Small fabrication shops weld pipe stubs and flanges by hand and have to stop several times per seam to turn the work. They need a bench-mounted rotary welding positioner with a chuck. It turns the work steadily under a torch and tilts it so that the seam lies flat.

One welder works alone. The table must run while a pedal is held, or for a preset time, with an isolated contact that starts the welding set. A tilted load must stay put when the hand lets go. The torch must keep its place over the work when the tilt changes. Welding current must not damage the machine. The surroundings are dusty, with spatter. Two people lift the machine onto the bench.

| Target or limit | Value |
|---|---|
| Yearly volume | 1,000 |
| Works cost | at most €900 |
| Work, table level | 45 kg, centre of gravity up to 100 mm off the axis |
| Work, any other angle | 20 kg, up to 100 mm off the axis and 100 mm from the table |
| Table speed | 0.6 to 5 rpm, both ways |
| Tilt | level to vertical, solid end stops |
| Hand force to tilt | at most 80 N |
| Table diameter | at least 280 mm |
| Chuck grip | 15 to 100 mm outside, 90 to 170 mm inside |
| Largest work, table vertical | 400 mm diameter |
| Table height, level | at most 450 mm above the bench |
| Feet | within 420 x 420 mm, M10 bolts |
| Mass | at most 50 kg |
| Welding return current | 200 A |
| Torch body | 20 to 25 mm |
| Supply | 110 V AC |
| Air temperature | up to 40 °C |

**Design reasoning**

**1. What the loads ask**

- Level: 441 N acting 100 mm off the axis gives 44 N m on the spindle.
- Vertical: I put the table face 86 mm from the tilt axis, so the work gives 196 N x 0.186 m = 36 N m. Short of vertical, its offset raises that to 196 N x 0.211 m = 41 N m. Table, chuck, torch stand and torch add about 28 N m, estimated from their sizes. I size the tilt drive for 70 N m.
- Rotation: the worst imbalance is 196 N x 0.1 m = 20 N m. I allow 40 N m at the table.

**2. Carry the head between two uprights**

A single arm would save one side. But 441 N acting 150 mm from it puts 66 N m on one bearing pair before the head's own weight is counted, and that calls for heavy plate. Two uprights of folded 3 mm sheet, 300 mm apart inside, share the load through 30 mm trunnions in plain bushes. Two 16 mm rods tie them.

The tilt axis runs through the middle of the rotation gearbox, which keeps the table close to it. The axis stands 298 mm above the bench. Work of 400 mm diameter then clears the bench by 98 mm when vertical, and the level table is at 384 mm.

**3. Tilt by a worm that holds itself**

A clamped quadrant is cheaper. Once slackened, though, it leaves the welder holding 70 N m, which is 444 N at the table's rim. I use a single-start worm on a 70-tooth sector, module 2.

- Lead angle: atan(2/26) = 4.4°. The friction angle is about 7° at a coefficient of 0.12, so the load stays put.
- Efficiency at that friction is 0.37. Force on a grip at 45 mm radius: 70 / (70 x 0.37 x 0.045) = 60 N.
- Tooth force: 70 N m / 0.07 m = 1,000 N. It goes into thrust ball bearings rated 29 kN static.

The sector is ductile iron, hobbed straight through. Without a throat the teeth touch almost at a point, so worm and sector are both induction hardened. A pin in a curved slot stops the tilt at vertical and at 18° past level.

**4. Buy the rotation drive**

A spur gearmotor alone could be turned back by the 20 N m imbalance. A 5:1 gearhead and a 60:1 worm box give 1,800 / 300 = 6 rpm and resist that. The cost aim settles make or buy: both are catalogue units, the box is rated 45 N m, and I cut no rotation gears.

The C45 spindle runs in one 6006 bearing, and its keyed end slides in the box's hollow shaft. At its 18 mm section, 44 N m of bending gives 77 MPa and 40 N m of torque gives 35 MPa in shear, about 98 MPa combined before notches.

**5. Close three jaws with one scroll**

Clamping straight to the table means centring every pipe by hand. A 12 mm pitch scroll moves three jaws together. Two levers welded to it replace a chuck key and its bevel pinions. The jaws travel 55 mm, and reverse for larger work. The table is 315 mm across and 10 mm thick, slotted for flanges that the chuck cannot hold.

**6. Keep 200 A out of the bearings**

Current through ball contacts pits them. A sprung copper-graphite brush, 20 x 50 mm, runs on the table's underside between the spindle flange and the slots. It carries 20 A/cm². Brush and copper terminal bar are insulated from the cradle.

The brush alone spares the bearings only if the return lead is on the copper terminal, and on a steel bench it is easily clamped elsewhere. So a 2 mm phenolic disc with a hub parts the table from the spindle, and phenolic sleeves part it from the four M8 screws. Narrow pipe and spatter would still reach the screws and the spindle's end through the chuck's bore. A phenolic cover lies over them, its brim held under the chuck's spigot. With 5 kN on each screw and a friction coefficient taken as 0.15, the joint holds 20,000 N x 0.15 x 0.023 m = 69 N m against the 40 N m at the table. But 5 kN on the 32 mm² of sleeve between screw head and table is 154 MPa, a large part of the laminate's crushing strength, and it would creep. Steel washers as wide as the sleeves' flanges, and room for them under the cover, must be added before release.

**7. Let the torch tilt with the table**

On a bench stand, a point on the axis 100 mm from the table would move 186 x √2 = 263 mm between level and vertical, and the torch would have to be aimed again. I bolt the torch arm to the cradle instead.

As an open 3 mm channel, the arm would twist about 0.012 rad under 15 N held 250 mm to the side. That is nearly 6 mm at 490 mm up the post. A welded floor closes it as far as the post. Racks of module 0.8 with 18-tooth pinions feed height and reach, 45 mm a turn.

**8. Controls**

A separate steel box stands on the bench or hangs on the right upright. It holds the speed drive, relay board, 48 mm timer, mode switch and a reversing switch with a stop at centre. Box, cover, frame and motor are each earthed.

A socket alone would leave the welder without a pedal. A bought foot switch, open until pressed, with cord and a two-pin plug for the box, is packed with each machine. It is not drawn.

**Making 1,000 a year**

At this volume and cost I avoid dedicated press and die-casting tools.

- Uprights, cradle, torch arm, box and return bar: laser cut and folded. Each keeps one bend radius, with holes clear of bends, except in the return bar, where they are drilled after bending.
- Frame, cradle and arm: MIG welded in jigs and powder coated, with seats masked.
- Spindle, trunnions, rods and bearing carrier: turned. The carrier's spigot and bearing seat are cut in one chucking; the spindle's seat is ground.
- Chuck body, tilt sector and handwheel: sand cast, with draft and machining stock.
- Jaws: milled from 42CrMo4, hardened and ground. Scroll: turned and milled from 16MnCr5, case hardened.
- Slider, swivel, torch clamp, torch jaw and knobs: investment cast in aluminium, then bored and tapped, except the torch jaw, which is used as cast.
- Table insulator, screw sleeves and spindle cover: turned from phenolic laminate, the insulator then drilled.
- Bought: gearmotor, worm box, bearings, bushes, brush set, switches, foot switch, timer and fasteners.

**Assembly**

1. Weld and coat the two sides, cradle and arm, then screw on the pivot bosses with their bushes pressed in.
2. Fit worm box, spindle, brush and tilt sector to the cradle.
3. Slide the head into the left side with the tie rods, then close with the right side.
4. Fit the tilt worm in its blocks and set the backlash.
5. Add gearmotor, torch arm and handwheel.
6. Lay the insulator on the spindle and screw on the table through its sleeves. Put the cover over the screws, screw on the chuck, and set the torch stand in its socket.
7. Connect the box, close the cover, and test earthing and the table's insulation. Pack the foot switch.

**Check against the brief**

| Target | Verdict |
|---|---|
| 1,000 a year | not shown: the processes suit it, but hours per machine have to be worked out |
| €900 | not costed; parts and hours have to be priced before release |
| 45 kg level | to be tested: the spindle sees about 98 MPa by calculation, but the worm box's bearings share the moment; their load and the notch at the 18 mm shoulder have to be worked out |
| 20 kg at other angles | missed: the tilt drive sees up to 69 N m against 70, too close for estimated weights, so the head must be weighed and the teeth's contact pressure calculated. The chuck's hold on off-centre work is not proven either. Work that slips would fall, so clamps bolted through the table's slots must be added before release to hold it as well; their size and their room beside the chuck levers have to be worked out |
| 0.6 to 5 rpm, both ways | to be tested; the ratio gives 6 rpm at the top |
| Tilt and stops | met to a fraction of a degree: 18° past level to vertical; the stop pin's play in its hole shifts the ends slightly |
| 80 N | 60 N calculated, to be tested |
| Table 280 mm | met: 315 mm |
| Chuck grip | met: 10 to 120 mm outside, 80 to 190 mm inside |
| 400 mm work, vertical | met: 98 mm above the bench |
| Height 450 mm | met: 384 mm |
| Feet 420 x 420 mm, M10 | met: 370 x 384 mm over feet and pads, 11 mm holes |
| 50 kg | met: 41.7 kg |
| 200 A | heating to be tested, and the insulated joint under the table with it, once its steel washers are added |
| Torch 20 to 25 mm | to be tested; the jaw sits parallel at about 23 mm |
| 110 V AC | to be tested: the motor is made for 110 V DC and wired for 1.5 A behind a 3.15 A fuse, but the boards are unproven on this supply |
| 40 °C | missed: some resistors on the drive board are estimated to run hotter than they may |
| Tilted load stays put | to be tested; 4.4° lead angle against a friction angle of about 7° |
| Torch keeps its place | not shown: its arm tilts with the table, but the sag from level to vertical has to be calculated, then tested |
| Dust and spatter | missed: main bearing and worm box are sealed, but tilt gears and racks lie open and need guards or wipers |
| Pedal, timer, start contact | to be tested; the foot switch is packed with the machine, and counts toward the €900 |

**Trade-offs I accept, and points still open**

- Nothing stops the tilt at level; the welder sets it by eye or with a level.
- The torch clamp turns about the cross tube only. It has no second joint for the torch's other angle.
- Laminate under the table gives more than steel on steel. The joint's stiffness and run-out, and the screws' hold after heating, have to be tested.
- With the return lead clamped to the bench no arc strikes, but work and chuck then take the welding set's open-circuit voltage when the torch's wire touches them. The lead must be on the copper terminal before the set is switched on. This hazard stays open: a warning plate at the terminal is needed and is not in the model yet.
- Long and thin sheet parts need their edges brushed by hand, which is not costed.
- The hot resistors need larger packages or more copper before release.
- The model does not yet have the slot clamps, the steel washers on the screw sleeves, the guards or wipers for tilt gears and racks, or the change to the hot resistors.

design.py (build123d, millimetres) builds the pieces and their assembly, and ends with product, the parts list, where each made piece names the folder of its shop programs. Its other words: bodies: what moves as one, the first standing still; joins: how the copies of a body hold; joints: a tree, each at 0 in the pose drawn; after: joints that move first; stops: copies that meet at the end of a range; couples: gears, screws, belts and cables; cables: drawn only; order: each copy with the way it comes from, and how far; show: about six seconds of the product at work; along: threaded on before the wire is fixed; carries: the load of its use; yearly: how many are made in a year; spec: the ratings, loads, sizes and flows of such a product; harnesses: wires and cables with their ends, holds and runs, cut to length. Part 1 of 3:

FILE: design.py
from math import acos, atan, cos, degrees, pi, radians, sin, tan

from build123d import *


# Standard parts
PITCH = {3: 0.5, 4: 0.7, 5: 0.8, 6: 1, 8: 1.25, 10: 1.5}
CORE = {3: 2.5, 4: 3.3, 5: 4.2, 6: 5, 8: 6.8, 10: 8.5}
CLEAR = {3: 3.4, 4: 4.5, 5: 5.5, 6: 6.6, 8: 9, 10: 11}
CAP_HEAD = {4: (7, 3), 5: (8.5, 4), 6: (10, 5), 8: (13, 6)}  # head, key
WASHER, SPRING_WASHER = {4: (4.3, 9, 0.8), 8: (8.4, 16, 1.6), 10: (10.5, 20, 2)}, (6.1, 11.8, 1.6)
NUT = {4: (7, 3.2), 8: (13, 6.8), 10: (16, 8.4)}
KEY = {12: (4, 4, 2.5, 1.8), 15: (5, 5, 3, 2.3), 18: (6, 6, 3.5, 2.8), 30: (8, 7, 4, 3.3)}  # DIN 6885 by shaft: wide, high, in shaft, in hub
MAIN_BEARING, THRUST_BEARING = (30, 38, 55, 13), (20, 35, 10)  # 6006 with two seals, 51104
SHAFT_CLIP, BORE_CLIP = (28.6, 35.5, 1.5), (48, 58, 2)  # DIN 471 for 30 and DIN 472 for 55: inside, outside, thick
TIGHT = 0.01  # k5 bearing seats
CLINCH = {5: (6.4, 8.7, 2), 6: (8.7, 11, 4)}  # clinch nuts: hole, across, high

# Frame
FOOT, FOOT_WALL, FOOT_X, FOOT_Y, FOOT_L, ANCHOR_IN = 40, 2.5, 165, 18, 380, 15
PAD_W, PAD_L, PAD_T = 38, 50, 4
FOOT_TOP = PAD_T + FOOT
SIDE_X, SIDE_T, SIDE_FLANGE, SIDE_TOP, SIDE_CORNER = 150, 3, 23, 345, 35
SIDE_TOE, SIDE_BROW, SIDE_REAR, REAR_FLANGE_TOP = -113, -63, 54, 278
PIVOT_Z, TILT = 298, 18  # the head stands TILT past level, and turns from there to upright
TILT_TRAVEL = TILT + 90
ROD_D, RODS = 16, [(-83, 70), (28, 70)]
STUD_D, STUD_L, STUD_NECK, STUD_HEAD, STUD_Y, STUD_Z, STUD_DY, STUD_DZ = 15, 38, 7, 10, 26, 117, 102, 130
FRAME_EARTH_AT = (30, 110)
STUDS = [(STUD_Y, STUD_Z), (STUD_Y - STUD_DY, STUD_Z), (STUD_Y, STUD_Z + STUD_DZ)]
BOSS_D, BOSS_T, BOSS_SPIGOT, BOSS_SPIGOT_L, BOSS_CIRCLE = 70, 9, 42, 5, 54
TRUNNION_D, COLLAR_D, TRUNNION_END, CAP_D, CAP_T = 30, 42, 162.6, 62, 3
PIVOT_BUSH, WORM_BUSH = (TRUNNION_D, 34, 16, 42, 2), (20, 26, 15)  # bore, outside, length, flange, its thickness
THRUST_X = 145.6  # the head's thrust faces, 0.4 off the pivot bushes

# Tilt drive
TILT_M, TILT_TEETH, TILT_WORM_D, TILT_FACE, TILT_THREAD = 2, 70, 26, 16, 32
TILT_CENTRES = (TILT_M * TILT_TEETH + TILT_WORM_D) / 2
CRANK_RISE = 15  # low enough for 25 of finger room between the grip and the chuck's levers
TILT_X, TILT_HUB_D, TILT_HUB_IN, TILT_BACK, TILT_NECK, TILT_COLLAR_D, TILT_COLLAR_T = -125, 48, 15, 26.5, 20.5, 27, 4
BLOCK_Y, BLOCK_T, BLOCK_H, BLOCK_NOSE, BLOCK_SCREWS, BLOCK_THREAD = 42, 15, 44, 18, (-15, 15), 8.5
DOUBLER_T, STOP_R, STOP_D, STOP_L, STOP_BASE_D, STOP_BASE_L, STOP_SPIGOT = 6, 46, 12, 20, 20, 10, 5
WHEEL_D, RIM_W, RIM_T, WHEEL_AT, WHEEL_HUB_D, WHEEL_HUB_L, WHEEL_BORE, RIM_Z = 120, 10, 14, 112, 30, 27, 12, 19
RIM_ROUND, GRIP_R, GRIP_D, GRIP_L, GRIP_ANGLE = 4, 45, 15, 50, 50

# Head, about the pivot with z along the spindle
CRADLE_LEFT, CRADLE_RIGHT, CRADLE_Y, CRADLE_TOP, CRADLE_LOW, CRADLE_T, CHEEK_T = -104, 144, 60, 41.5, -50, 5, 8
DECK = CRADLE_TOP - CRADLE_T
DRIVE_CENTRES, DRIVE_RATIO = 40, 60  # worm box 040: 1800 rpm / 5 / 60 = 6 rpm
DRIVE_BORE, DRIVE_HUB, DRIVE_SPIGOT, DRIVE_CIRCLE, INPUT_Y, INPUT_SPIGOT = 18, 78, 60, 75, -70, 50  # its hollow shaft, side face and input flange
CARRIER_D, CARRIER_T, NECK_D, NECK_TOP, BEARING_Z, SHOULDER_D, SPIGOT_L, SPIGOT_PLAY = 88, 12, 64, 62, 45, 36, 2, 0.04
BEARING_TOP = BEARING_Z + MAIN_BEARING[3]
MOTOR_SQ, MOTOR_CIRCLE, MOTOR_OFFSET, MOTOR_SHAFT, MOTOR_BOSS = 90, 104, 18, 15, 34  # 90 mm gearmotor frame
MOTOR_PLATE_T, GEARHEAD_L, MOTOR_FLANGE_T, MOTOR_D, MOTOR_L, BELL_L = 10, 65, 7, 78, 113, 28
MOTOR_X, MOTOR_EAR = DRIVE_CENTRES - MOTOR_OFFSET, 56
INPUT_SCREWS = [(MOTOR_OFFSET + x, z) for x in (-32, 32) for z in (-16, 16)]
BRUSH_X, BRUSH_T, BRUSH_W, BRUSH_L, ROPE_D, ROPES = -66, 20, 50, 32, 6, [(0, -15), (0, 15)]  # 10 cm2 for 250 A
HOLDER_T, HOLDER_W, HOLDER_H, NOSE_W, NOSE_H, HOLDER_SCREWS = 28, 86, 20, 58, 27, [(0, -36), (0, 36)]
BAR_T, BAR_Y, BAR_DROP, TERMINAL_Z, TAG_T, INSULATOR = 4, 51, 98, -85, 2, (6.2, 9, 6.8, 13, 3)
CLIP_AT, CLIP_REACH, CLIP_R, CABLE_D = (-72, -20), 11, 4.2, 6
TABLE_D, TABLE_LOW, TABLE_T, TABLE_BORE, TABLE_CIRCLE, FLANGE_D, FLANGE_T = 315, 76, 10, 25, 46, 64, 9
INSULATION_D, INSULATION_T, PILOT_D, SCREW_SLEEVE = 72, 2, 19, (8.2, 11, 9.2, 15, 3)  # keep welding current out of the spindle
TABLE_TOP, FLANGE_TOP = TABLE_LOW + TABLE_T, TABLE_LOW - INSULATION_T
RINGS, RING_W, RING_DEEP, SLOT_FROM, SLOT_TO, SLOT_W, SLOT_ANGLE = (89, 131), 1.2, 0.6, 86, 123, 10, -37
EDGE_BREAK = 0.3  # on the table's rings, slots and chuck seat
ARM_X, ARM_W, ARM_H, ARM_T, ARM_L, ARM_PLATE_T = 110, 50, 28, 3, 255, 6
ARM_SCREWS = [(x, z) for x in (-16, 16) for z in (13, -38)]
SOCKET_Y, SOCKET_D, SOCKET_H, SOCKET_SCREWS, SOCKET_PLAY = -291, 42, 52, (14, 38), 0.5

# Chuck, heights from the table
CHUCK_D, CHUCK_BORE, CHUCK_CIRCLE, CHUCK_ANGLE, CHUCK_HUB, CHUCK_SEAT = 200, 66, 96, -4, 112, 21
SPINDLE_COVER = (62, 11.5, 2, 1.5)  # bore, depth, roof, brim
CHUCK_SPIGOT, TABLE_RECESS = 76, SPIGOT_L + SPINDLE_COVER[3] + 0.1  # centre the chuck on the table, above the cover's brim
KEEPER_D, KEEPER_T, SKIRT_Z, RECESS_Z, FACE_Z, RIB_Z, RIB_W = 130, 3, 16, 25.3, 34, 41, 48
JAW_W, WAY_FLOOR, WING_W, WING_Z, WING_T, WAY_PLAY = 20, 20.2, 28, 29, 6, 0.06
SCROLL_D, SCROLL_LOW, SCROLL_TOP, RIDGE_TOP, SCROLL_PITCH, RIDGE_W, RIDGE_FROM = 176, 3.1, 20, 25, 12, 5.5, 61
JAW_AT, JAW_L, JAW_TOP, STEP_L, STEP_TOP, JAW_HOLES, TOOTH_W, TOOTH_LOW = 12, 80, 48, 35, 70, (47, 68), 5.9, 20.5
JAW_RANGE = (5 - JAW_AT, 60 - JAW_AT)  # grips 10 to 120 outside and 80 to 190 inside; the jaws reverse for more
LEVER_R, LEVER_W, LEVER_T, LEVER_Z, LEVER_ANGLE = 188, 25, 8, 7, -33
OILER_R, OILER_D, OILER_L = 73, 10, 8

# Torch stand
POST_D, POST_L, TUBE_D, TUBE_L, TUBE_WALL, SLIDE_PLAY, CLAMP_PLAY = 32, 600, 25, 270, 2, 0.15, 0.08
SLIDER_AT, SLIDER_ANGLE, SWIVEL_ANGLE = 490, 35, 35
SLIDER_D, SLIDER_H, LUG_END, LUG_W, PINCH_X, PINCH_W, SLIT = 44, 58, -32, 18, -22, 40, 2
GUARD_X, GUARD_W, GUARD_T, GUARD_H, EAR_END, EAR_GAP, GUARD_SCREWS, LOCK_Z = -38, 25, 5, 56, -21.5, 28, [(-27, -22), (-27, 22)], 9
DISC_X, DISC_D, DISC_T, SLEEVE_X, SLEEVE_Z, SLEEVE_D, SLEEVE_L, SLEEVE_LOCKS = 43, 36, 18, 38, 4, 36, 70, (-22, 22)
CLAMP_D, CLAMP_L, CLAMP_LUG_X, CLAMP_LUG_W, PALM_L, PALM_H, PALM_T, PALM_ANGLE = 42, 26, 26, 26, 85, 32, 9, -45
BOLT_X, HEEL_X, TORCH_JAW_T, REACH = 57, 33, 38, TUBE_L - SLEEVE_L - CLAMP_L - 5
CONE_D, CONE_H, CONE_ANGLE, CONE_GAP = 31, 6, 30, 0.5  # the swivel's seat
FEED_M, PINION_TEETH, PINION_FACE, RACK_W, RACK_H, RACK_FLAT, RACK_ANGLE = 0.8, 18, 10, 8, 6, 0.5, 50  # racks behind both tubes
PINION_JOURNAL, PINION_STUB, POCKET_D, POCKET_BOSS, POCKET_HALF, FEED_BOSS_D, FEED_BOSS = 10, 8, 17, 23, 9, 18, 23
BIG_KNOB, SMALL_KNOB = (58, 18, 18, 34), (42, 15, 17, 25)  # head across, high; neck across, long
DROP_HEAD_D, DROP_HEAD_L, DROP_PIN_Z, DROP_L = 14, 24, 17, 52

# Control box, from its lower right front corner
BOX_AT, BOX_ANGLE, BOX_W, BOX_H, BOX_D, BOX_T, BOX_LIP, HOOD = (-194, -176, 5), 12, 112, 210, 205, 1.2, 18, 12
BOX_MID, PANEL_STEP, TOP_ROW, LOW_ROW = -BOX_W / 2, 30, 175, 128
LAMP_AT, RESET_AT, POWER_AT = [(BOX_MID + k * PANEL_STEP, TOP_ROW) for k in (-1, 0, 1)]
MODE_AT, LOCK_AT, TURN_AT = [(BOX_MID + k * PANEL_STEP, LOW_ROW) for k in (-1, 0, 1)]
SPEED_AT, TIMER_AT, TIMER, TIMER_CUT, TIMER_DEEP = (BOX_MID, 89), (BOX_MID, 41), 48, 45.3, 85
BUTTON_D, BUTTON_TRAVEL = 16, 2
TOGGLES, TOGGLE_BUSH, TOGGLE_PIVOT, TOGGLE_THROW, TAGS_AT = {"power": POWER_AT, "mode": MODE_AT, "direction": TURN_AT}, 12, 7, 13, 28
INLET_AT, GLAND_AT, PEDAL_AT, WELDER_AT = (-80, 178), (-45, 28), (-85, 28), (-85, 62)  # rear wall
MAINS_EARTH_AT, BOND_AT = (-80, 115), (-45, 95)  # rear wall
KEYHOLES = [(27 + STUD_Y - y, 45 + z - STUD_Z) for y, z in STUDS]
LID_SCREWS, SIDE_SCREWS = [(-11, 22), (-11, BOX_D - 22)], [(11, BOX_H / 2), (BOX_D - 11, BOX_H / 2)]
BOARDS_AT, BOARD_L, BOARD_W, BOARD_T, STANDOFF = [(131, 164), (131, 90)], 130, 72, 1.6, 10  # right wall
EARTH_AT, SIDE_TIE_AT, REAR_TIE_AT, MOUNT_H = (165, 28), (52, 95), (-48, 135), 5
BOARD_HOLES = [(x, y) for x in (5 - BOARD_L / 2, BOARD_L / 2 - 5) for y in (5 - BOARD_W / 2, BOARD_W / 2 - 5)]

CUT = Mode.SUBTRACT
TO_X, TO_NX, TO_Y, TO_NY, DOWN = Rot(0, 90, 0), Rot(0, -90, 0), Rot(-90, 0, 0), Rot(90, 0, 0), Rot(180, 0, 0)


# Features, each added to the part that is being built
def polar(r, angle):
    return r * cos(radians(angle)), r * sin(radians(angle))


def circle_of(d, count, start=0):
    return [polar(d / 2, start + 360 * k / count) for k in range(count)]


def outline(points):
    """A polygon; a third number rounds that corner."""
    with BuildSketch(mode=Mode.PRIVATE) as sketch:
        Polygon(*[p[:2] for p in points], align=None)
        for x, y, r in (p for p in points if len(p) == 3):
            fillet(sketch.vertices().sort_by_distance((x, y, 0))[0], r)
    return sketch.sketch


def rect(x0, y0, x1, y1, *r):
    return [(x0, y0, *r), (x1, y0, *r), (x1, y1, *r), (x0, y1, *r)]


def oblong(w, h, *r):
    return rect(-w / 2, -h / 2, w / 2, h / 2, *r)


def prism(shape, z0, z1, at=((0, 0),), on=Plane.XY, mode=Mode.ADD):
    with BuildSketch(on.offset(z0)) as sketch:
        with Locations(*at):
            add(outline(shape) if isinstance(shape, list) else shape)
    extrude(sketch.sketch, z1 - z0, dir=on.z_dir, mode=mode)


def boss(d, z0, z1, at=((0, 0),), on=Plane.XY, mode=Mode.ADD):
    prism(Face(Wire.make_circle(d / 2)), z0, z1, at, on, mode)


def hole(d, z0, z1, at=((0, 0),), on=Plane.XY):
    boss(d, z0, z1, at, on, CUT)


def tapped(d, z0, z1, at=((0, 0),), on=Plane.XY):
    """A blind thread from z0 to z1, drilled two pitches further."""
    hole(d, z0, z1, at, on)
    hole(CORE[d], z1, z1 + (2 if z1 > z0 else -2) * PITCH[d], at, on)


def countersunk(d, z, at, on=Plane.XY):
    with Locations(on.offset(z)), Locations(*at):
        CounterSinkHole(CLEAR[d] / 2, 1.13 * d, counter_sink_angle=90)


def turned(profile, mode=Mode.ADD):
    revolve(Plane.XZ * outline(profile), Axis.Z, mode=mode)


def hexagon(across):
    return circle_of(across / cos(pi / 6), 6)


def folded(corners, t, z0, z1, on):
    """Sheet bent round these outside corners, taken anticlockwise; the inside radius is one thickness."""
    with BuildSketch(on.offset(z0)) as section:
        with BuildLine():
            FilletPolyline(*corners, radius=2 * t)
            offset(amount=t, side=Side.LEFT)
        make_face()
    extrude(section.sketch, z1 - z0, dir=on.z_dir)


def flange(start, end, rise, height, t):
    """A flange bent toward rise from the web's edge, which has the web on its left."""
    edge = Vector(end) - Vector(start)
    across = Plane(end, x_dir=edge.cross(Vector(rise)), z_dir=-edge)
    with BuildSketch(across) as section:
        with BuildLine():
            RadiusArc((0, 0), (2 * t, 2 * t), -2 * t)
            Polyline((2 * t, 2 * t), (2 * t, height), (t, height), (t, 2 * t))
            RadiusArc((t, 2 * t), (0, t), t)
            Line((0, t), (0, 0))
        make_face()
    extrude(section.sketch, edge.length, dir=across.z_dir)


def keyseat(d, z, length):
    """A shaft's keyway, on +x."""
    wide, _, deep, _ = KEY[d]
    with BuildSketch(Plane.YZ.offset(d / 2 - deep)) as slot:
        with Locations((0, z)):
            SlotOverall(length, wide, rotation=90)
    extrude(slot.sketch, deep, mode=CUT)


def keyed_bore(d, z0, z1):
    wide, _, _, deep = KEY[d]
    hole(d, z0, z1)
    prism(rect(0, -wide / 2, d / 2 + deep, wide / 2), z0, z1, mode=CUT)


def worm_thread(m, d, length, mesh=0):
    """One right-hand start with 20 degree flanks; at z = 0 the groove's middle lies mesh degrees round from +x."""
    lead, root, tip = pi * m, d / 2 - 1.25 * m, d / 2 + m + 0.2
    half = lambda r: lead / 4 + (r - d / 2) * tan(radians(20))
    section = Plane.XZ * outline([(root, -half(root)), (tip, -half(tip)), (tip, half(tip)), (root, half(root))])
    groove = Solid.sweep(section.face(), Wire([Edge.make_helix(lead, lead, d / 2)]), is_frenet=True)
    turns = int(length / 2 / lead) + 1
    for k in range(-turns - 1, turns + 1):
        add(Pos(0, 0, k * lead) * Rot(0, 0, mesh) * groove, mode=CUT)


def lead_angle(m, worm_d):
    return degrees(atan(m / worm_d))


def backlash(m):
    return 0.1 * m


def wheel_teeth(m, teeth, face, helix=0):
    """Involute teeth; one stands on +x at z = 0."""
    r, involute = m * teeth / 2, lambda a: tan(a) - a
    base = r * cos(radians(20))
    half = lambda at: degrees((pi * m / 2 - backlash(m)) / 2 / r + involute(radians(20)) - involute(acos(min(1, base / at))))
    radii, lean = (r - 1.25 * m, r, r + m), degrees(face / 2 * tan(radians(helix)) / r)
    with BuildSketch(mode=Mode.PRIVATE) as section:
        with BuildLine():
            for a in (360 * k / teeth for k in range(teeth)):
                rising = ThreePointArc(*[polar(at, a - half(at)) for at in radii])
                falling = ThreePointArc(*[polar(at, a + half(at)) for at in radii[::-1]])
                Line(rising @ 1, falling @ 0)
                Line(falling @ 1, polar(radii[0], a + 360 / teeth - half(radii[0])))
        make_face()
    loft([Pos(0, 0, s * face / 2) * Rot(0, 0, s * lean) * section.sketch.face() for s in (-1, 1)], ruled=True)


# Frame
def make_foot():
    with BuildPart() as foot:
        for inset, r, mode in ((0, 2 * FOOT_WALL, Mode.ADD), (FOOT_WALL, FOOT_WALL, CUT)):
            half = FOOT / 2 - inset
            prism(rect(-half, -half, half, half, r), -FOOT_L / 2, FOOT_L / 2, on=Plane.XZ, mode=mode)
        mitres = [(-FOOT_L / 2, -FOOT / 2), (FOOT_L / 2, -FOOT / 2), (FOOT_L / 2 - FOOT, FOOT / 2), (FOOT - FOOT_L / 2, FOOT / 2)]
        prism(mitres, -FOOT, FOOT, on=Plane.YZ, mode=Mode.INTERSECT)
        hole(CLEAR[10], -FOOT / 2, 0, [(0, s * (FOOT_L / 2 - ANCHOR_IN)) for s in (-1, 1)])  # M10 anchor bolts
    return foot.part


def make_foot_pad():
    with BuildPart() as pad:
        prism(rect(-PAD_W / 2, -ANCHOR_IN - 2, PAD_W / 2, PAD_L - ANCHOR_IN - 2, 2), 0, PAD_T)
        hole(CLEAR[10], 0, PAD_T)
    return pad.part


BOSS_SCREWS = circle_of(BOSS_CIRCLE, 4, 45)


def upright(m6_holes):
    bend = SIDE_REAR - 2 * SIDE_T
    with BuildPart() as side:
        flange((0, SIDE_BROW, SIDE_TOP), (0, SIDE_TOE, FOOT_TOP), (1, 0, 0), SIDE_FLANGE, SIDE_T)
        flange((0, bend, FOOT_TOP), (0, bend, REAR_FLANGE_TOP), (1, 0, 0), SIDE_FLANGE, SIDE_T)
        fillet(side.edges().group_by(Axis.X)[-1].filter_by(lambda e: e.length < 2 * SIDE_T and e.center().Z > PIVOT_Z / 2), 10)
        # A relief above the rear flange
        relief = [(bend - 3, REAR_FLANGE_TOP, 1.5), (bend - 3, REAR_FLANGE_TOP + 4, 1.5), (SIDE_REAR, REAR_FLANGE_TOP + 4)]
        prism([(SIDE_TOE, FOOT_TOP), (bend, FOOT_TOP), (bend, REAR_FLANGE_TOP), *relief, (SIDE_REAR, SIDE_TOP, SIDE_CORNER), (SIDE_BROW, SIDE_TOP)],
              0, SIDE_T, on=Plane.YZ)
        hole(BOSS_SPIGOT + 0.4, 0, SIDE_T, [(0, PIVOT_Z)], Plane.YZ)
        hole(CLEAR[5], 0, SIDE_T, [(y, PIVOT_Z + z) for y, z in BOSS_SCREWS], Plane.YZ)
        hole(CLEAR[8], 0, SIDE_T, RODS, Plane.YZ)
        hole(CLEAR[6], 0, SIDE_T, m6_holes, Plane.YZ)
    return side.part


def make_right_upright():
    return upright(STUDS)


CRANK = Pos(TILT_X, 0, PIVOT_Z) * Rot(-CRANK_RISE, 0, 0) * Pos(0, 0, -TILT_CENTRES) * TO_NY  # z toward the handwheel
LEFT_HOLES = [tuple((CRANK * Pos(0, y, s * (BLOCK_Y + BLOCK_T / 2))).position)[1:] for s in (1, -1) for y in BLOCK_SCREWS]
STOP_AT = (0, PIVOT_Z - STOP_R)


def make_left_upright():
    with BuildPart() as side:
        add(upright(LEFT_HOLES))
        hole(4, 0, SIDE_T, [FRAME_EARTH_AT], Plane.YZ)
        mirror(about=Plane.YZ, mode=Mode.REPLACE)
    return side.part


def make_doubler():
    """Carries the worm's blocks and the stop pin, and spreads their loads over the left upright."""
    end, half = BLOCK_Y + BLOCK_T, BLOCK_H / 2
    with BuildPart() as plate:
        prism([(-half - 6, -end, 4), (53, -end, 12), (53, -8, 12), (half + 4, end, 4), (-half - 6, end, 4)], 0, DOUBLER_T,
              on=Plane(Pos(-TILT_X, 0) * CRANK * Plane.YZ.location))
        hole(CLEAR[6], 0, DOUBLER_T, LEFT_HOLES, Plane.YZ)
        hole(STOP_D + 0.3, 0, DOUBLER_T, [STOP_AT], Plane.YZ)
    return plate.part


def make_pivot_boss():
    with BuildPart() as ring:
        boss(BOSS_D, 0, BOSS_T)
        chamfer(ring.edges().sort_by(Axis.Z)[-1], 1.5)
        boss(BOSS_SPIGOT, -BOSS_SPIGOT_L, 0)
        hole(PIVOT_BUSH[1], -BOSS_SPIGOT_L, BOSS_T)  # H7 for the bush
        hole(5, 0, BOSS_T, BOSS_SCREWS)
    return ring.part


def make_ring(bore, outside, length):
    with BuildPart() as ring:
        boss(outside, 0, length)
        hole(bore, 0, length)
    return ring.part


def make_pivot_cap():
    return make_ring(CLEAR[8], CAP_D, CAP_T)


THREAD_DEEP = {6: 14, 8: 18}  # in the ends of studs and rods


def make_tie_rod():
    with BuildPart() as rod:
        boss(ROD_D, -SIDE_X, SIDE_X)
        for s in (-1, 1):
            tapped(8, s * SIDE_X, s * (SIDE_X - THREAD_DEEP[8]))
    return rod.part


STUD_GROOVE, STUD_TIP = 2, 7


def make_hanger_stud():
    with BuildPart() as stud:
        for d, length in ((STUD_D, STUD_L), (STUD_HEAD, STUD_L + STUD_TIP)):
            boss(d, 0, length)
            chamfer(stud.edges().sort_by(Axis.Z)[-1], 0.8)
        turned(rect(STUD_NECK / 2, STUD_L, STUD_D, STUD_L + STUD_GROOVE), CUT)  # takes a keyhole of the box
        tapped(6, 0, THREAD_DEEP[6])
    return stud.part


def make_stop_pin():
    with BuildPart() as pin:
        boss(STOP_D, -STOP_SPIGOT, STOP_L)
        chamfer(pin.edges().filter_by(GeomType.CIRCLE), 1)
        boss(STOP_BASE_D, 0, STOP_BASE_L)
    return pin.part


# Tilt drive
BLOCK_FOOT = DOUBLER_T - SIDE_X - TILT_X
BLOCK_OUTLINE = [(BLOCK_FOOT, -BLOCK_H / 2), (BLOCK_NOSE - 6, -BLOCK_H / 2), (BLOCK_NOSE, 6 - BLOCK_H / 2),
                 (BLOCK_NOSE, BLOCK_H / 2 - 6), (BLOCK_NOSE - 6, BLOCK_H / 2), (BLOCK_FOOT, BLOCK_H / 2)]


def make_worm_block():
    with BuildPart() as block:
        prism(BLOCK_OUTLINE, 0, BLOCK_T)
        hole(WORM_BUSH[1], 0, BLOCK_T)  # H7 for the bush
        tapped(6, BLOCK_FOOT, BLOCK_FOOT + BLOCK_THREAD, [(y, BLOCK_T / 2) for y in BLOCK_SCREWS], Plane.YZ)
    return block.part


CRANK_END, CRANK_KEY = WHEEL_AT + WHEEL_HUB_L - 1, (WHEEL_AT + 12, 16)
TILT_SHOULDER, TILT_JOURNAL = BLOCK_Y - THRUST_BEARING[2], WORM_BUSH[0] - 0.04


def make_tilt_worm():
    with BuildPart() as worm:
        boss(TILT_WORM_D + 2 * TILT_M, -TILT_THREAD / 2, TILT_THREAD / 2)
        worm_thread(TILT_M, TILT_WORM_D, TILT_THREAD, 90 - GRIP_ANGLE)
        boss(TILT_NECK, -TILT_SHOULDER, TILT_SHOULDER)
        for s in (-1, 1):
            boss(TILT_COLLAR_D, s * (TILT_SHOULDER - TILT_COLLAR_T), s * TILT_SHOULDER)  # for thrust bearing 51104
        boss(TILT_JOURNAL, -BLOCK_Y - BLOCK_T - 2, WHEEL_AT)
        boss(WHEEL_BORE - 0.03, WHEEL_AT, CRANK_END)
        chamfer([worm.edges().sort_by(Axis.Z)[k] for k in (0, -1)], 0.5)
        keyseat(WHEEL_BORE, *CRANK_KEY)
        tapped(5, CRANK_END, CRANK_END - 11)
    return worm.part


TILT_HUB_OUT = -THRUST_X - TILT_X


def stop_slot():
    """The stop pin meets its ends at the two ends of the tilt."""
    with BuildSketch(mode=Mode.PRIVATE) as slot:
        play = degrees(0.5 / STOP_R)
        SlotArc(Edge.make_circle(STOP_R, start_angle=CRANK_RISE + play, end_angle=CRANK_RISE + TILT_TRAVEL - play), STOP_D + 1.1)
    return slot.sketch


def sector_back():
    """The side that the worm never reaches is left off, which gives room to bolts in the table's slots."""
    return Rot(0, 0, TILT_TRAVEL / 2) * outline(rect(-TILT_CENTRES, -TILT_CENTRES, -TILT_BACK, TILT_CENTRES))


def make_tilt_wheel():
    with BuildPart() as wheel:
        # The hob feeds along the axis, so the teeth have no throat and are hardened instead
        wheel_teeth(TILT_M, TILT_TEETH, TILT_FACE, lead_angle(TILT_M, TILT_WORM_D))
        prism(sector_back(), -TILT_FACE, TILT_FACE, mode=CUT)
        boss(TILT_HUB_D, TILT_HUB_OUT, TILT_HUB_IN)
        keyed_bore(TRUNNION_D, TILT_HUB_OUT, TILT_HUB_IN)
        prism(stop_slot(), -TILT_FACE, TILT_FACE, mode=CUT)
    return wheel.part


def handwheel_casting(stock=0):
    """Parted in the middle of the rim."""
    with BuildPart() as wheel:
        with BuildSketch(Plane.XY.offset(RIM_Z)) as spokes:
            Circle(WHEEL_HUB_D / 2 + 1)
            with PolarLocations((WHEEL_D - RIM_W) / 4, 3):
                Rectangle((WHEEL_D - RIM_W) / 2, 14)
            fillet(spokes.vertices().filter_by(lambda v: Vector(v.X, v.Y).length < WHEEL_HUB_D), 5)
        extrude(amount=4, both=True, taper=15)
        inner, outer, half = WHEEL_D / 2 - RIM_W, WHEEL_D / 2, RIM_T / 2
        turned([(inner, RIM_Z), (inner + 0.4, RIM_Z - half, 3), (outer + 0.7 * stock, RIM_Z - half, RIM_ROUND), (outer + stock, RIM_Z),
                (outer + 0.7 * stock, RIM_Z + half, RIM_ROUND), (inner + 0.4, RIM_Z + half, 3)])
        for x, d, heights in ((0, WHEEL_HUB_D, (WHEEL_HUB_L - RIM_Z + stock, -RIM_Z - stock)), (GRIP_R, GRIP_D + 2, (half + 1 + stock, 1 - half))):
            for height in heights:
                with BuildSketch(Plane.XY.offset(RIM_Z)):
                    with Locations((x, 0)):
                        Circle(d / 2)
                extrude(amount=height, taper=2)
    return wheel.part


GRIP_Z = RIM_Z + RIM_T / 2 + 1


def make_handwheel():
    with BuildPart() as wheel:
        add(handwheel_casting())
        keyed_bore(WHEEL_BORE, 0, WHEEL_HUB_L)
        hole(6, 0, GRIP_Z, [(GRIP_R, 0)])
    return wheel.part


def make_grip():
    with BuildPart() as grip:
        boss(GRIP_D, 0, GRIP_L - 0.4)
        chamfer(grip.edges().filter_by(GeomType.CIRCLE), 1)
        hole(8.2, 0, GRIP_L)
    return grip.part


# Head
DECK_SCREWS, TABLE_SCREWS = circle_of(DRIVE_CIRCLE, 4, 45), circle_of(TABLE_CIRCLE, 4, 45)
MOTOR_SCREWS = circle_of(MOTOR_CIRCLE, 4, 45)
ARM_HOLES = [(ARM_X + x, z) for x, z in ARM_SCREWS]


def make_cradle():
    with BuildPart() as cradle:
        folded([(CRADLE_Y, CRADLE_LOW), (CRADLE_Y, CRADLE_TOP), (-CRADLE_Y, CRADLE_TOP), (-CRADLE_Y, CRADLE_LOW)], CRADLE_T, CRADLE_LEFT, CRADLE_RIGHT, Plane.YZ)
        prism(rect(MOTOR_X - MOTOR_SQ / 2, -2 * CRADLE_Y, MOTOR_X + MOTOR_EAR + 2, -44, 3), CRADLE_LOW, CRADLE_TOP, mode=CUT)
        hole(DRIVE_SPIGOT + 0.2, DECK, CRADLE_TOP)
        hole(CLEAR[6], DECK, CRADLE_TOP, DECK_SCREWS)
        prism(oblong(HOLDER_T + 0.6, NOSE_W + 0.6, 6), DECK, CRADLE_TOP, [(BRUSH_X, 0)], mode=CUT)
        hole(6, DECK, CRADLE_TOP, [(BRUSH_X, y) for _, y in HOLDER_SCREWS])
        hole(8, CRADLE_Y - CRADLE_T, CRADLE_Y, ARM_HOLES, Plane.XZ)
        hole(4, CRADLE_Y - CRADLE_T, CRADLE_Y, [CLIP_AT], Plane.XZ)
    return cradle.part


def make_cheek():
    y = CRADLE_Y - CRADLE_T - 0.2
    with BuildPart() as cheek:
        prism([(-y, CRADLE_LOW), (y, CRADLE_LOW), (y, DECK, 6), (-y, DECK, 6)], 0, CHEEK_T)
        hole(TRUNNION_D + 0.2, 0, CHEEK_T)
    return cheek.part


JOURNAL_D, TRUNNION_THREAD, TRUNNION_KEY = TRUNNION_D - 0.1, 14, (24, 25)  # the key's middle and length
RIGHT_STUB = THRUST_X - CRADLE_RIGHT, TRUNNION_END - CRADLE_RIGHT
LEFT_STUB = CRADLE_LEFT - TILT_X - TILT_HUB_IN, TRUNNION_END + CRADLE_LEFT


def trunnion(collar, length):
    """z = 0 is the cheek's outer face."""
    with BuildPart() as stub:
        boss(JOURNAL_D, 3 - CHEEK_T, length)
        chamfer(stub.edges().filter_by(GeomType.CIRCLE), 1)
        boss(COLLAR_D, 0, collar)
        tapped(8, length, length - TRUNNION_THREAD)
    return stub.part


def make_right_trunnion():
    return trunnion(*RIGHT_STUB)


def make_left_trunnion():
    with BuildPart() as stub:
        add(trunnion(*LEFT_STUB))
        keyseat(TRUNNION_D, *TRUNNION_KEY)
    return stub.part


SHOULDER_BORE, CLIP_PLAY = 49, 0.1


def make_bearing_carrier():
    """Shares the deck's hole and screws with the worm box; its lip keeps spatter off the bearing"""
    with BuildPart() as carrier:
        boss(CARRIER_D, CRADLE_TOP, CRADLE_TOP + CARRIER_T)
        boss(NECK_D, CRADLE_TOP, NECK_TOP)
        boss(DRIVE_SPIGOT, CRADLE_TOP - SPIGOT_L, CRADLE_TOP)
        hole(MAIN_BEARING[2], DECK, BEARING_TOP)  # H7 for bearing 6006
        chamfer(carrier.edges().group_by(Axis.Z)[0].sort_by(SortBy.LENGTH)[0], 0.5)
        hole(BORE_CLIP[1], BEARING_Z - BORE_CLIP[2] - CLIP_PLAY, BEARING_Z)
        hole(SHOULDER_BORE, BEARING_TOP, BEARING_TOP + 1)
        hole(SHOULDER_D + 1, BEARING_TOP, NECK_TOP)
        hole(CLEAR[6], CRADLE_TOP, NECK_TOP, DECK_SCREWS)
    return carrier.part


SPINDLE_D, SPINDLE_END, SPINDLE_SEAT, SPINDLE_KEY = DRIVE_BORE - 0.02, 2 - DRIVE_HUB / 2, BEARING_Z - 4.5, (-5, 50)


def make_spindle():
    """The bearing locates it; its keyed end slides in the worm box's hollow shaft."""
    with BuildPart() as spindle:
        boss(SPINDLE_D, SPINDLE_END, SPINDLE_SEAT)
        boss(MAIN_BEARING[0] + TIGHT, SPINDLE_SEAT, BEARING_TOP)  # bearing 6006
        boss(SHOULDER_D, BEARING_TOP, FLANGE_TOP)
        boss(PILOT_D - SPIGOT_PLAY, FLANGE_TOP, TABLE_TOP - TABLE_RECESS)
        levels = spindle.edges().filter_by(GeomType.CIRCLE).group_by(Axis.Z)
        chamfer(levels[0] + levels[1] + levels[-1], 1)
        turned(rect(SHAFT_CLIP[0] / 2, BEARING_Z - SHAFT_CLIP[2] - CLIP_PLAY, SHOULDER_D, BEARING_Z), CUT)
        boss(FLANGE_D, FLANGE_TOP - FLANGE_T, FLANGE_TOP)
        hole(8, FLANGE_TOP - FLANGE_T, FLANGE_TOP, TABLE_SCREWS)
        keyseat(DRIVE_BORE, *SPINDLE_KEY)
    return spindle.part


PLATE_OUTLINE, PLATE_SEAT = rect(-MOTOR_SQ / 2, -MOTOR_SQ / 2, MOTOR_EAR, MOTOR_SQ / 2, 4), 4.5
SUNK_SCREWS, EAR_SCREWS = INPUT_SCREWS[:2], INPUT_SCREWS[2:]


def make_motor_plate():
    """Its spigot and bore put the gearhead's shaft on the worm's axis."""
    with BuildPart() as plate:
        prism(PLATE_OUTLINE, 0, MOTOR_PLATE_T)
        boss(INPUT_SPIGOT - SPIGOT_PLAY, -SPIGOT_L, 0, [(MOTOR_OFFSET, 0)])
        hole(MOTOR_BOSS + SPIGOT_PLAY, -SPIGOT_L, MOTOR_PLATE_T, [(MOTOR_OFFSET, 0)])
        hole(6, 0, MOTOR_PLATE_T, MOTOR_SCREWS)
        hole(CLEAR[5], 0, MOTOR_PLATE_T, INPUT_SCREWS)
        hole(10, PLATE_SEAT, MOTOR_PLATE_T, SUNK_SCREWS)
    return plate.part


CHUCK_HOLES = circle_of(CHUCK_CIRCLE, 3, CHUCK_ANGLE + 60)


def table_slots():
    with BuildSketch(mode=Mode.PRIVATE) as slots:
        with PolarLocations((SLOT_FROM + SLOT_TO) / 2, 3, SLOT_ANGLE):
            SlotOverall(SLOT_TO - SLOT_FROM, SLOT_W)
    return slots.sketch


def ring_groove(r):
    wall = [(RING_W / 2, TABLE_T - RING_DEEP), (RING_W / 2, TABLE_T - EDGE_BREAK), (RING_W / 2 + 2 * EDGE_BREAK, TABLE_T + EDGE_BREAK)]
    return [(r + s * x, z) for s in (1, -1) for x, z in wall[::s]]


def make_table():
    with BuildPart() as table:
        boss(TABLE_D, 0, TABLE_T)
        chamfer(table.edges().filter_by(GeomType.CIRCLE), 0.5)
        prism(table_slots(), 0, TABLE_T, mode=CUT)
        chamfer(table.edges(Select.LAST).filter_by(Plane.XY), EDGE_BREAK)
        hole(TABLE_BORE, 0, TABLE_T)
        for r in RINGS:
            turned(ring_groove(r), CUT)
        hole(CHUCK_SPIGOT, TABLE_T - TABLE_RECESS, TABLE_T)
        chamfer(table.edges(Select.LAST).sort_by(Axis.Z)[-1], EDGE_BREAK)
        hole(SCREW_SLEEVE[1] + 0.3, 0, TABLE_T - TABLE_RECESS, TABLE_SCREWS)
        hole(8, 0, TABLE_T, CHUCK_HOLES)
    return table.part


def make_table_insulator():
    """z = 0 is the table's underside; the hub centres the table on the spindle."""
    with BuildPart() as insulator:
        boss(INSULATION_D, -INSULATION_T, 0)
        boss(TABLE_BORE - SPIGOT_PLAY, 0, TABLE_T - TABLE_RECESS)
        hole(PILOT_D, -INSULATION_T, TABLE_T - TABLE_RECESS)
        hole(CLEAR[8], -INSULATION_T, 0, TABLE_SCREWS)
    return insulator.part


def make_screw_sleeve():
    return make_bush(*SCREW_SLEEVE)


def make_spindle_cover():
    """Keeps pipe and spatter off the spindle's end and the table screws; the chuck's spigot holds its brim."""
    bore, deep, roof, brim = SPINDLE_COVER
    with BuildPart() as cover:
        boss(CHUCK_SPIGOT - 0.4, 0, brim)
        boss(CHUCK_BORE - 0.4, 0, deep + roof)
        hole(bore, 0, deep)
    return cover.part


BRUSH_WAY = oblong(BRUSH_T + 0.3, BRUSH_W + 0.3, 4.5)


def make_brush_holder():
    """z = 0 is the deck's underside; it comes out downward with its brush."""
    with BuildPart() as holder:
        prism(oblong(HOLDER_T, HOLDER_W, 3), -HOLDER_H, 0)
        prism(oblong(HOLDER_T, NOSE_W, 6), 0, NOSE_H)
        prism(BRUSH_WAY, -HOLDER_H, NOSE_H, mode=CUT)
        hole(CLEAR[6], -HOLDER_H, 0, HOLDER_SCREWS)
    return holder.part


def make_return_bar():
    """Seats the brush's springs and tag, and hangs below the cradle for the lug of the welder's return lead."""
    with BuildPart() as bar:
        folded([(BAR_Y, -BAR_DROP), (BAR_Y, 0), (-HOLDER_W / 2 - 2, 0)], BAR_T, -HOLDER_T / 2, HOLDER_T / 2, Plane.YZ)
        hole(INSULATOR[1] + 0.3, -BAR_T, 0, HOLDER_SCREWS)
        hole(CLINCH[6][0], -BAR_T, 0)
        prism(rect(-HOLDER_T, -3.5, 3.5, 3.5, 3), -BAR_T, 0, ROPES, mode=CUT)
        hole(CLEAR[8], -BAR_Y, 0, [(0, TERMINAL_Z)], Plane.XZ)
    return bar.part


def make_insulator():
    return make_bush(*INSULATOR)


def make_torch_arm():
    with BuildPart() as arm:
        folded([(ARM_W / 2, -ARM_H), (ARM_W / 2, 0), (-ARM_W / 2, 0), (-ARM_W / 2, -ARM_H)], ARM_T, 0, ARM_L, Plane.XZ)
        fillet(arm.edges().filter_by(Axis.X).group_by(Axis.Z)[0].group_by(Axis.Y)[0], 8)
    return arm.part


def make_arm_floor():
    """Closes the channel as far as the post, against twisting"""
    half = ARM_W / 2 - ARM_T
    with BuildPart() as floor:
        prism(rect(-half, SOCKET_Y + CRADLE_Y + ARM_PLATE_T, half, 0), 0, ARM_T)
    return floor.part


def make_arm_pad():
    """Lengthens the threads in the cradle's wall"""
    with BuildPart() as pad:
        prism(rect(-ARM_W / 2, CRADLE_LOW + 3, ARM_W / 2, 22, 4), 0, CHEEK_T)
        hole(8, 0, CHEEK_T, ARM_SCREWS)
    return pad.part


def make_arm_plate():
    with BuildPart() as plate:
        prism(rect(-ARM_W / 2 - 4, CRADLE_LOW + 1, ARM_W / 2 + 4, 24, 4), 0, ARM_PLATE_T)
        hole(CLEAR[8], 0, ARM_PLATE_T, ARM_SCREWS)
    return plate.part


def make_socket():
    with BuildPart() as socket:
        boss(SOCKET_D, 0, SOCKET_H)
        chamfer(socket.edges().sort_by(Axis.Z)[-1], 1)
        hole(POST_D + SOCKET_PLAY, 0, SOCKET_H)
        hole(8, 0, SOCKET_D, [(0, z) for z in SOCKET_SCREWS], Plane.XZ)
    return socket.part


# Chuck
CHUCK_SCREWS, KEEPER_SCREWS, OILER_AT = circle_of(CHUCK_CIRCLE, 3, 60), circle_of(CHUCK_CIRCLE, 3, 32), polar(OILER_R, -60)
WAYS = [Rot(0, 0, a) for a in (0, 120, 240)]


def chuck_casting(stock=0):
    """A disc with three raised ribs; the sectors between them stay as cast."""
    r, toe, low = CHUCK_D / 2 + stock, RIB_W / 2 + 1, -SPIGOT_L - stock
    with BuildPart() as casting:
        for way in WAYS:
            rib = [(-toe - 4, FACE_Z), (-toe, FACE_Z, 2), (1 - toe + stock / 7, RIB_Z + stock), (toe - 1 - stock / 7, RIB_Z + stock), (toe, FACE_Z, 2), (toe + 4, FACE_Z)]
            prism([*rib, (0, FACE_Z - 5)], 0, r + 2, on=Plane(way * Plane.YZ.location))
        boss(2 * r + 4, low, FACE_Z)
        turned([(0, low), (CHUCK_HUB / 2 + stock, low), (CHUCK_HUB / 2 + 1.2 * stock, SKIRT_Z - stock),
                (r + stock / 4, SKIRT_Z - stock), (r, RIB_Z + stock), (0, RIB_Z + stock)], Mode.INTERSECT)
    return casting.part


def make_chuck_body():
    with BuildPart() as body:
        add(chuck_casting())
        hole(CHUCK_BORE, -SPIGOT_L, RIB_Z)
        turned(rect((CHUCK_SPIGOT - SPIGOT_PLAY) / 2, -SPIGOT_L, CHUCK_HUB, KEEPER_T), CUT)
        turned(rect(CHUCK_HUB / 2, 0, SCROLL_D / 2 + 0.5, RECESS_Z), CUT)
        prism(rect(0, -JAW_W / 2, CHUCK_D, JAW_W / 2), WAY_FLOOR, RIB_Z, WAYS, mode=CUT)
        prism(rect(0, -WING_W / 2, CHUCK_D, WING_W / 2), WING_Z, WING_Z + WING_T, WAYS, mode=CUT)
        hole(CLEAR[8], 0, FACE_Z, CHUCK_SCREWS)
        hole(14, CHUCK_SEAT, FACE_Z, CHUCK_SCREWS)
        tapped(4, KEEPER_T, KEEPER_T + 9, KEEPER_SCREWS)
        hole(OILER_D, RECESS_Z, FACE_Z, [OILER_AT])
    return body.part


def spiral(first, last, outward=0):
    """Sixths of a turn, each an arc about the next corner of a hexagon whose rim is one pitch long."""
    step = SCROLL_PITCH / 6
    return Wire([Edge.make_three_point_arc(*[Vector(polar(step, 60 * k + 120)) + Vector(polar(RIDGE_FROM + outward + step * k, 60 * k + a)) for a in (0, 30, 60)])
                 for k in range(first, last)])


def ridge():
    with BuildSketch(mode=Mode.PRIVATE) as band:
        with BuildLine():
            outer, inner = spiral(0, 12, RIDGE_W / 2), spiral(0, 12, -RIDGE_W / 2)
            add([outer, inner])
            TangentArc(outer @ 1, inner @ 1, tangent=outer % 1)
            TangentArc(inner @ 0, outer @ 0, tangent=-(inner % 0))
        make_face()
    return band.sketch


SCROLL_BORE = CHUCK_HUB + 0.08


def make_scroll():
    with BuildPart() as scroll:
        boss(SCROLL_D, SCROLL_LOW, SCROLL_TOP)
        hole(SCROLL_BORE, SCROLL_LOW, SCROLL_TOP)
        prism(ridge(), SCROLL_TOP, RIDGE_TOP)
    return scroll.part


def make_lever():
    with BuildPart() as lever:
        prism([(0, -LEVER_W / 2), (LEVER_R, -LEVER_W / 2, 10), (LEVER_R, LEVER_W / 2, 10), (0, LEVER_W / 2)], 0, LEVER_T)
        hole(SCROLL_D, 0, LEVER_T)
    return lever.part


def make_retaining_ring():
    with BuildPart() as ring:
        add(make_ring(CHUCK_SPIGOT + 1, KEEPER_D, KEEPER_T))
        hole(CLEAR[8], 0, KEEPER_T, CHUCK_SCREWS)
        countersunk(4, 0, [(x, -y) for x, y in KEEPER_SCREWS], Plane(DOWN))
    return ring.part


JAW_HALF, WING_HALF, WING_LOW, WING_TOP = (JAW_W - WAY_PLAY) / 2, WING_W / 2 - 0.3, WING_Z + WAY_PLAY / 2, WING_Z + WING_T - WAY_PLAY / 2


def jaw_outline(length, half=JAW_HALF):
    nose = 0.8 * (half - 5)
    return [(0, -5), (nose, -half), (length, -half, 2), (length, half, 2), (nose, half), (0, 5)]


def tooth(half=JAW_HALF):
    """Convex on both flanks, so that the jaw also runs reversed."""
    with BuildSketch(mode=Mode.PRIVATE) as lens:
        Rectangle(TOOTH_W + 1, 2 * half)
        for s in (-1, 1):
            with Locations((s * (35 - TOOTH_W / 2), 0)):
                Circle(35, mode=Mode.INTERSECT)
    return lens.sketch


def tooth_places(number):
    """Each jaw's teeth lie a third of a pitch further out than the last one's."""
    gap = RIDGE_FROM + SCROLL_PITCH * (1 / 2 - 1 / 12 + number / 3) - JAW_AT
    return [(x, 0) for k in range(-5, 3) if 4 + TOOTH_W / 2 < (x := gap + k * SCROLL_PITCH) < JAW_L - TOOTH_W]


def make_jaw(number):
    with BuildPart() as jaw:
        prism(jaw_outline(JAW_L), RECESS_Z, JAW_TOP)
        prism(jaw_outline(STEP_L), JAW_TOP, STEP_TOP)
        prism(jaw_outline(JAW_L, WING_HALF), WING_LOW, WING_TOP)
        prism(tooth(), TOOTH_LOW, RECESS_Z, tooth_places(number))
        tapped(6, JAW_TOP, JAW_TOP - 10, [(x, 0) for x in JAW_HOLES])  # for top jaws
    return jaw.part


# Torch stand
TUBE_HOLES, TUBE_CHAMFER = (25, 125, 175, 225), 0.6  # the rack's screws go in through them
RACK_PITCH, PINION_R, RACK = pi * FEED_M, FEED_M * PINION_TEETH / 2, Rot(0, 0, RACK_ANGLE)
POST_BED, TUBE_BED = POST_D / 2 - RACK_FLAT, TUBE_D / 2 - RACK_FLAT
POST_PINION, TUBE_PINION = (bed + RACK_H - FEED_M + PINION_R + SLIDE_PLAY / 2 for bed in (POST_BED, TUBE_BED))
POST_RACK, TUBE_RACK = (POST_BED, SOCKET_H + 18, POST_L - 1, SLIDER_AT + LOCK_Z), (TUBE_BED, 1, SLEEVE_L + REACH - 4, SLEEVE_L / 2)  # bed, from, to, a gap
RACK_PIN, RACK_PINS = 3, [(0, POST_RACK[3] + k * RACK_PITCH) for k in range(-165, 36, 50)]
RACK_SCREWS = [(0, z) for z in TUBE_HOLES]


def open_tube(d, length):
    with BuildPart() as tube:
        add(make_ring(d - 2 * TUBE_WALL, d, length))
        chamfer(tube.edges().filter_by(GeomType.CIRCLE), TUBE_CHAMFER)
        prism(rect(d / 2 - RACK_FLAT, -d, d, d), 0, length, mode=CUT)
    return tube.part


def make_post():
    with BuildPart() as post:
        add(open_tube(POST_D, POST_L))
        hole(RACK_PIN, 0, POST_D, RACK_PINS, Plane.YZ)
    return post.part


def make_cross_tube():
    with BuildPart() as tube:
        add(open_tube(TUBE_D, TUBE_L))
        hole(6, -TUBE_D, 0, RACK_SCREWS, Plane.YZ)
        hole(CLEAR[3], 0, TUBE_D, RACK_SCREWS, Plane.YZ)
    return tube.part


def rack_gaps(z0, z1, gap):
    return [gap + k * RACK_PITCH for k in range(round((z0 - gap) / RACK_PITCH), round((z1 - gap) / RACK_PITCH) + 1)]


def make_rack(holes, bed, z0, z1, gap):
    """Drawn where it lies on its tube."""
    flank = [(bed + RACK_H - FEED_M + h, RACK_PITCH / 4 + h * tan(radians(20))) for h in (-1.25 * FEED_M, 1.25 * FEED_M)]
    with BuildPart() as rack:
        prism(rect(bed, -RACK_W / 2, bed + RACK_H, RACK_W / 2), z0, z1)
        prism([*[(x, -z) for x, z in flank], *flank[::-1]], -RACK_W, RACK_W, [(0, z) for z in rack_gaps(z0, z1, gap)], Plane.XZ, CUT)
        hole(3, bed, bed + RACK_H, holes, Plane.YZ)
    return rack.part


KNOB_Z, KNOB_BORE_L, KNOB_PIN_Z, PINION_FLAT = FEED_BOSS + 0.2, 18, 7, 3
PINION_SHANK, PINION_TIP, PINION_END = PINION_JOURNAL - 0.06, PINION_STUB - 0.04, KNOB_Z + 14


def make_pinion():
    with BuildPart() as pinion:
        wheel_teeth(FEED_M, PINION_TEETH, PINION_FACE)
        boss(PINION_SHANK, 0, KNOB_Z)
        boss(PINION_TIP, KNOB_Z, PINION_END)
        chamfer(pinion.edges().sort_by(Axis.Z)[-1], 0.5)
        prism(rect(-PINION_STUB, -PINION_STUB, PINION_STUB, -PINION_FLAT), KNOB_Z + 2, PINION_END, mode=CUT)  # for the knob's set screw
    return pinion.part


CHANNEL_W, CHANNEL_H, CHANNEL_WALL = RACK_W + 0.2, RACK_H + 0.4, 4


def channel(bed, wall=0):
    """The rack's way through a sleeve, which keeps the tube from turning."""
    return rect(0, -CHANNEL_W / 2 - wall, bed + CHANNEL_H + wall, CHANNEL_W / 2 + wall, *[2] * (wall > 0))


def pinion_boss(on):
    boss(POCKET_BOSS, -POCKET_HALF, POCKET_HALF, on=on)
    boss(FEED_BOSS_D, 0, FEED_BOSS, on=on)


def pinion_seat(on):
    hole(POCKET_D, -FEED_BOSS, PINION_FACE / 2 + 0.1, on=on)
    hole(PINION_JOURNAL, 0, FEED_BOSS, on=on)


def cone_r(z):
    return CONE_D / 2 + z * tan(radians(CONE_ANGLE))


HEIGHT_FEED, CONE_FLOOR = RACK * Pos(POST_PINION, 0, LOCK_Z) * TO_Y, -CONE_H - CONE_GAP

def slider_casting():
    """z = 0 is the middle of the collar and the face of the swivel disc."""
    with BuildPart() as slider:
        boss(SLIDER_D, -SLIDER_H / 2, SLIDER_H / 2)
        boss(SLIDER_D + 1.5, -10, 10)
        prism(rect(LUG_END, -LUG_W / 2, 0, LUG_W / 2, 2.5), -SLIDER_H / 2, SLIDER_H / 2)
        fillet(slider.edges(Select.NEW), 1.5)
        boss(19, -PINCH_W / 2, PINCH_W / 2, [(PINCH_X, 0)], Plane.XZ)
        fillet(slider.edges(Select.NEW), 0.8)
        prism(rect(0, -9, DISC_X, 9), -DISC_T, 0)
        fillet(slider.edges(Select.NEW), 1.5)
        boss(DISC_D, -DISC_T, 0, [(DISC_X, 0)])
        fillet(slider.edges(Select.NEW).filter_by(Axis.Z), 1.5)
        prism(channel(POST_BED, CHANNEL_WALL), -SLIDER_H / 2, SLIDER_H / 2, [RACK])
        pinion_boss(Plane(HEIGHT_FEED))
    return slider.part


def make_slider():
    with BuildPart() as slider:
        add(slider_casting())
        hole(POST_D + SLIDE_PLAY, -SLIDER_H, SLIDER_H)
        prism(channel(POST_BED), -SLIDER_H, SLIDER_H, [RACK], mode=CUT)
        pinion_seat(Plane(HEIGHT_FEED))
        with Locations((DISC_X, 0, CONE_FLOOR / 2)):
            Cone(cone_r(CONE_FLOOR), cone_r(0), -CONE_FLOOR, mode=CUT)
        hole(10.5, -DISC_T, 0, [(DISC_X, 0)])
        prism(rect(LUG_END, -SLIT / 2, 0, SLIT / 2), -SLIDER_H, SLIDER_H, mode=CUT)
        hole(8, 0, -PINCH_W / 2, [(PINCH_X, 0)], Plane.XZ)  # the stud's nut sets the drag that carries the arm
        hole(CLEAR[8], 0, PINCH_W / 2, [(PINCH_X, 0)], Plane.XZ)
        hole(3, 0, LUG_W / 2, GUARD_SCREWS, Plane.XZ)
        hole(7, LUG_END, 0, [(0, LOCK_Z)], Plane.YZ)
    return slider.part


GUARD_Y, EAR_NOTCH = -LUG_W / 2 - GUARD_T, rect(GUARD_X + GUARD_T + 0.2, -EAR_GAP / 2, EAR_END + 8, EAR_GAP / 2, 5)


def make_lock_plate():
    """Screwed to one lug by its ears; its wing screw locks the slider on the post."""
    with BuildPart() as plate:
        prism(rect(GUARD_X, GUARD_Y, GUARD_X + GUARD_T, GUARD_Y + GUARD_W), -GUARD_H / 2, GUARD_H / 2)
        prism(rect(GUARD_X, GUARD_Y, EAR_END, GUARD_Y + GUARD_T), -GUARD_H / 2, GUARD_H / 2)
        prism(EAR_NOTCH, 0, -GUARD_Y, on=Plane.XZ, mode=CUT)
        hole(CLEAR[3], 0, -GUARD_Y, GUARD_SCREWS, Plane.XZ)
        hole(5, GUARD_X, LUG_END, [(0, LOCK_Z)], Plane.YZ)
    return plate.part


SLEEVE_BOSS, SLEEVE_AXIS, REACH_FEED = SLEEVE_D / 2 + 3, Plane(Pos(SLEEVE_X, 0, SLEEVE_Z) * TO_NY), Pos(SLEEVE_X + TUBE_PINION, 0, SLEEVE_Z)


def swivel_casting():
    with BuildPart() as swivel:
        boss(SLEEVE_D, -SLEEVE_L / 2, SLEEVE_L / 2, on=SLEEVE_AXIS)
        fillet(swivel.edges().filter_by(GeomType.CIRCLE), 1.5)
        boss(DISC_D, CONE_GAP, DISC_T)
        prism(rect(0, -11, SLEEVE_X, 11), 1.5, 13)
        fillet(swivel.edges(Select.NEW), 0.8)
        boss(12, SLEEVE_Z - SLEEVE_BOSS, SLEEVE_Z, [(SLEEVE_X, y) for y in SLEEVE_LOCKS])
        fillet(swivel.edges(Select.NEW), 1.5)
        prism(channel(TUBE_BED, CHANNEL_WALL), -SLEEVE_L / 2, SLEEVE_L / 2, on=SLEEVE_AXIS)
        pinion_boss(Plane(REACH_FEED))
        boss(2 * cone_r(CONE_GAP), -CONE_H, CONE_GAP)
        hole(19, DISC_T - 4, DISC_T)
    return swivel.part
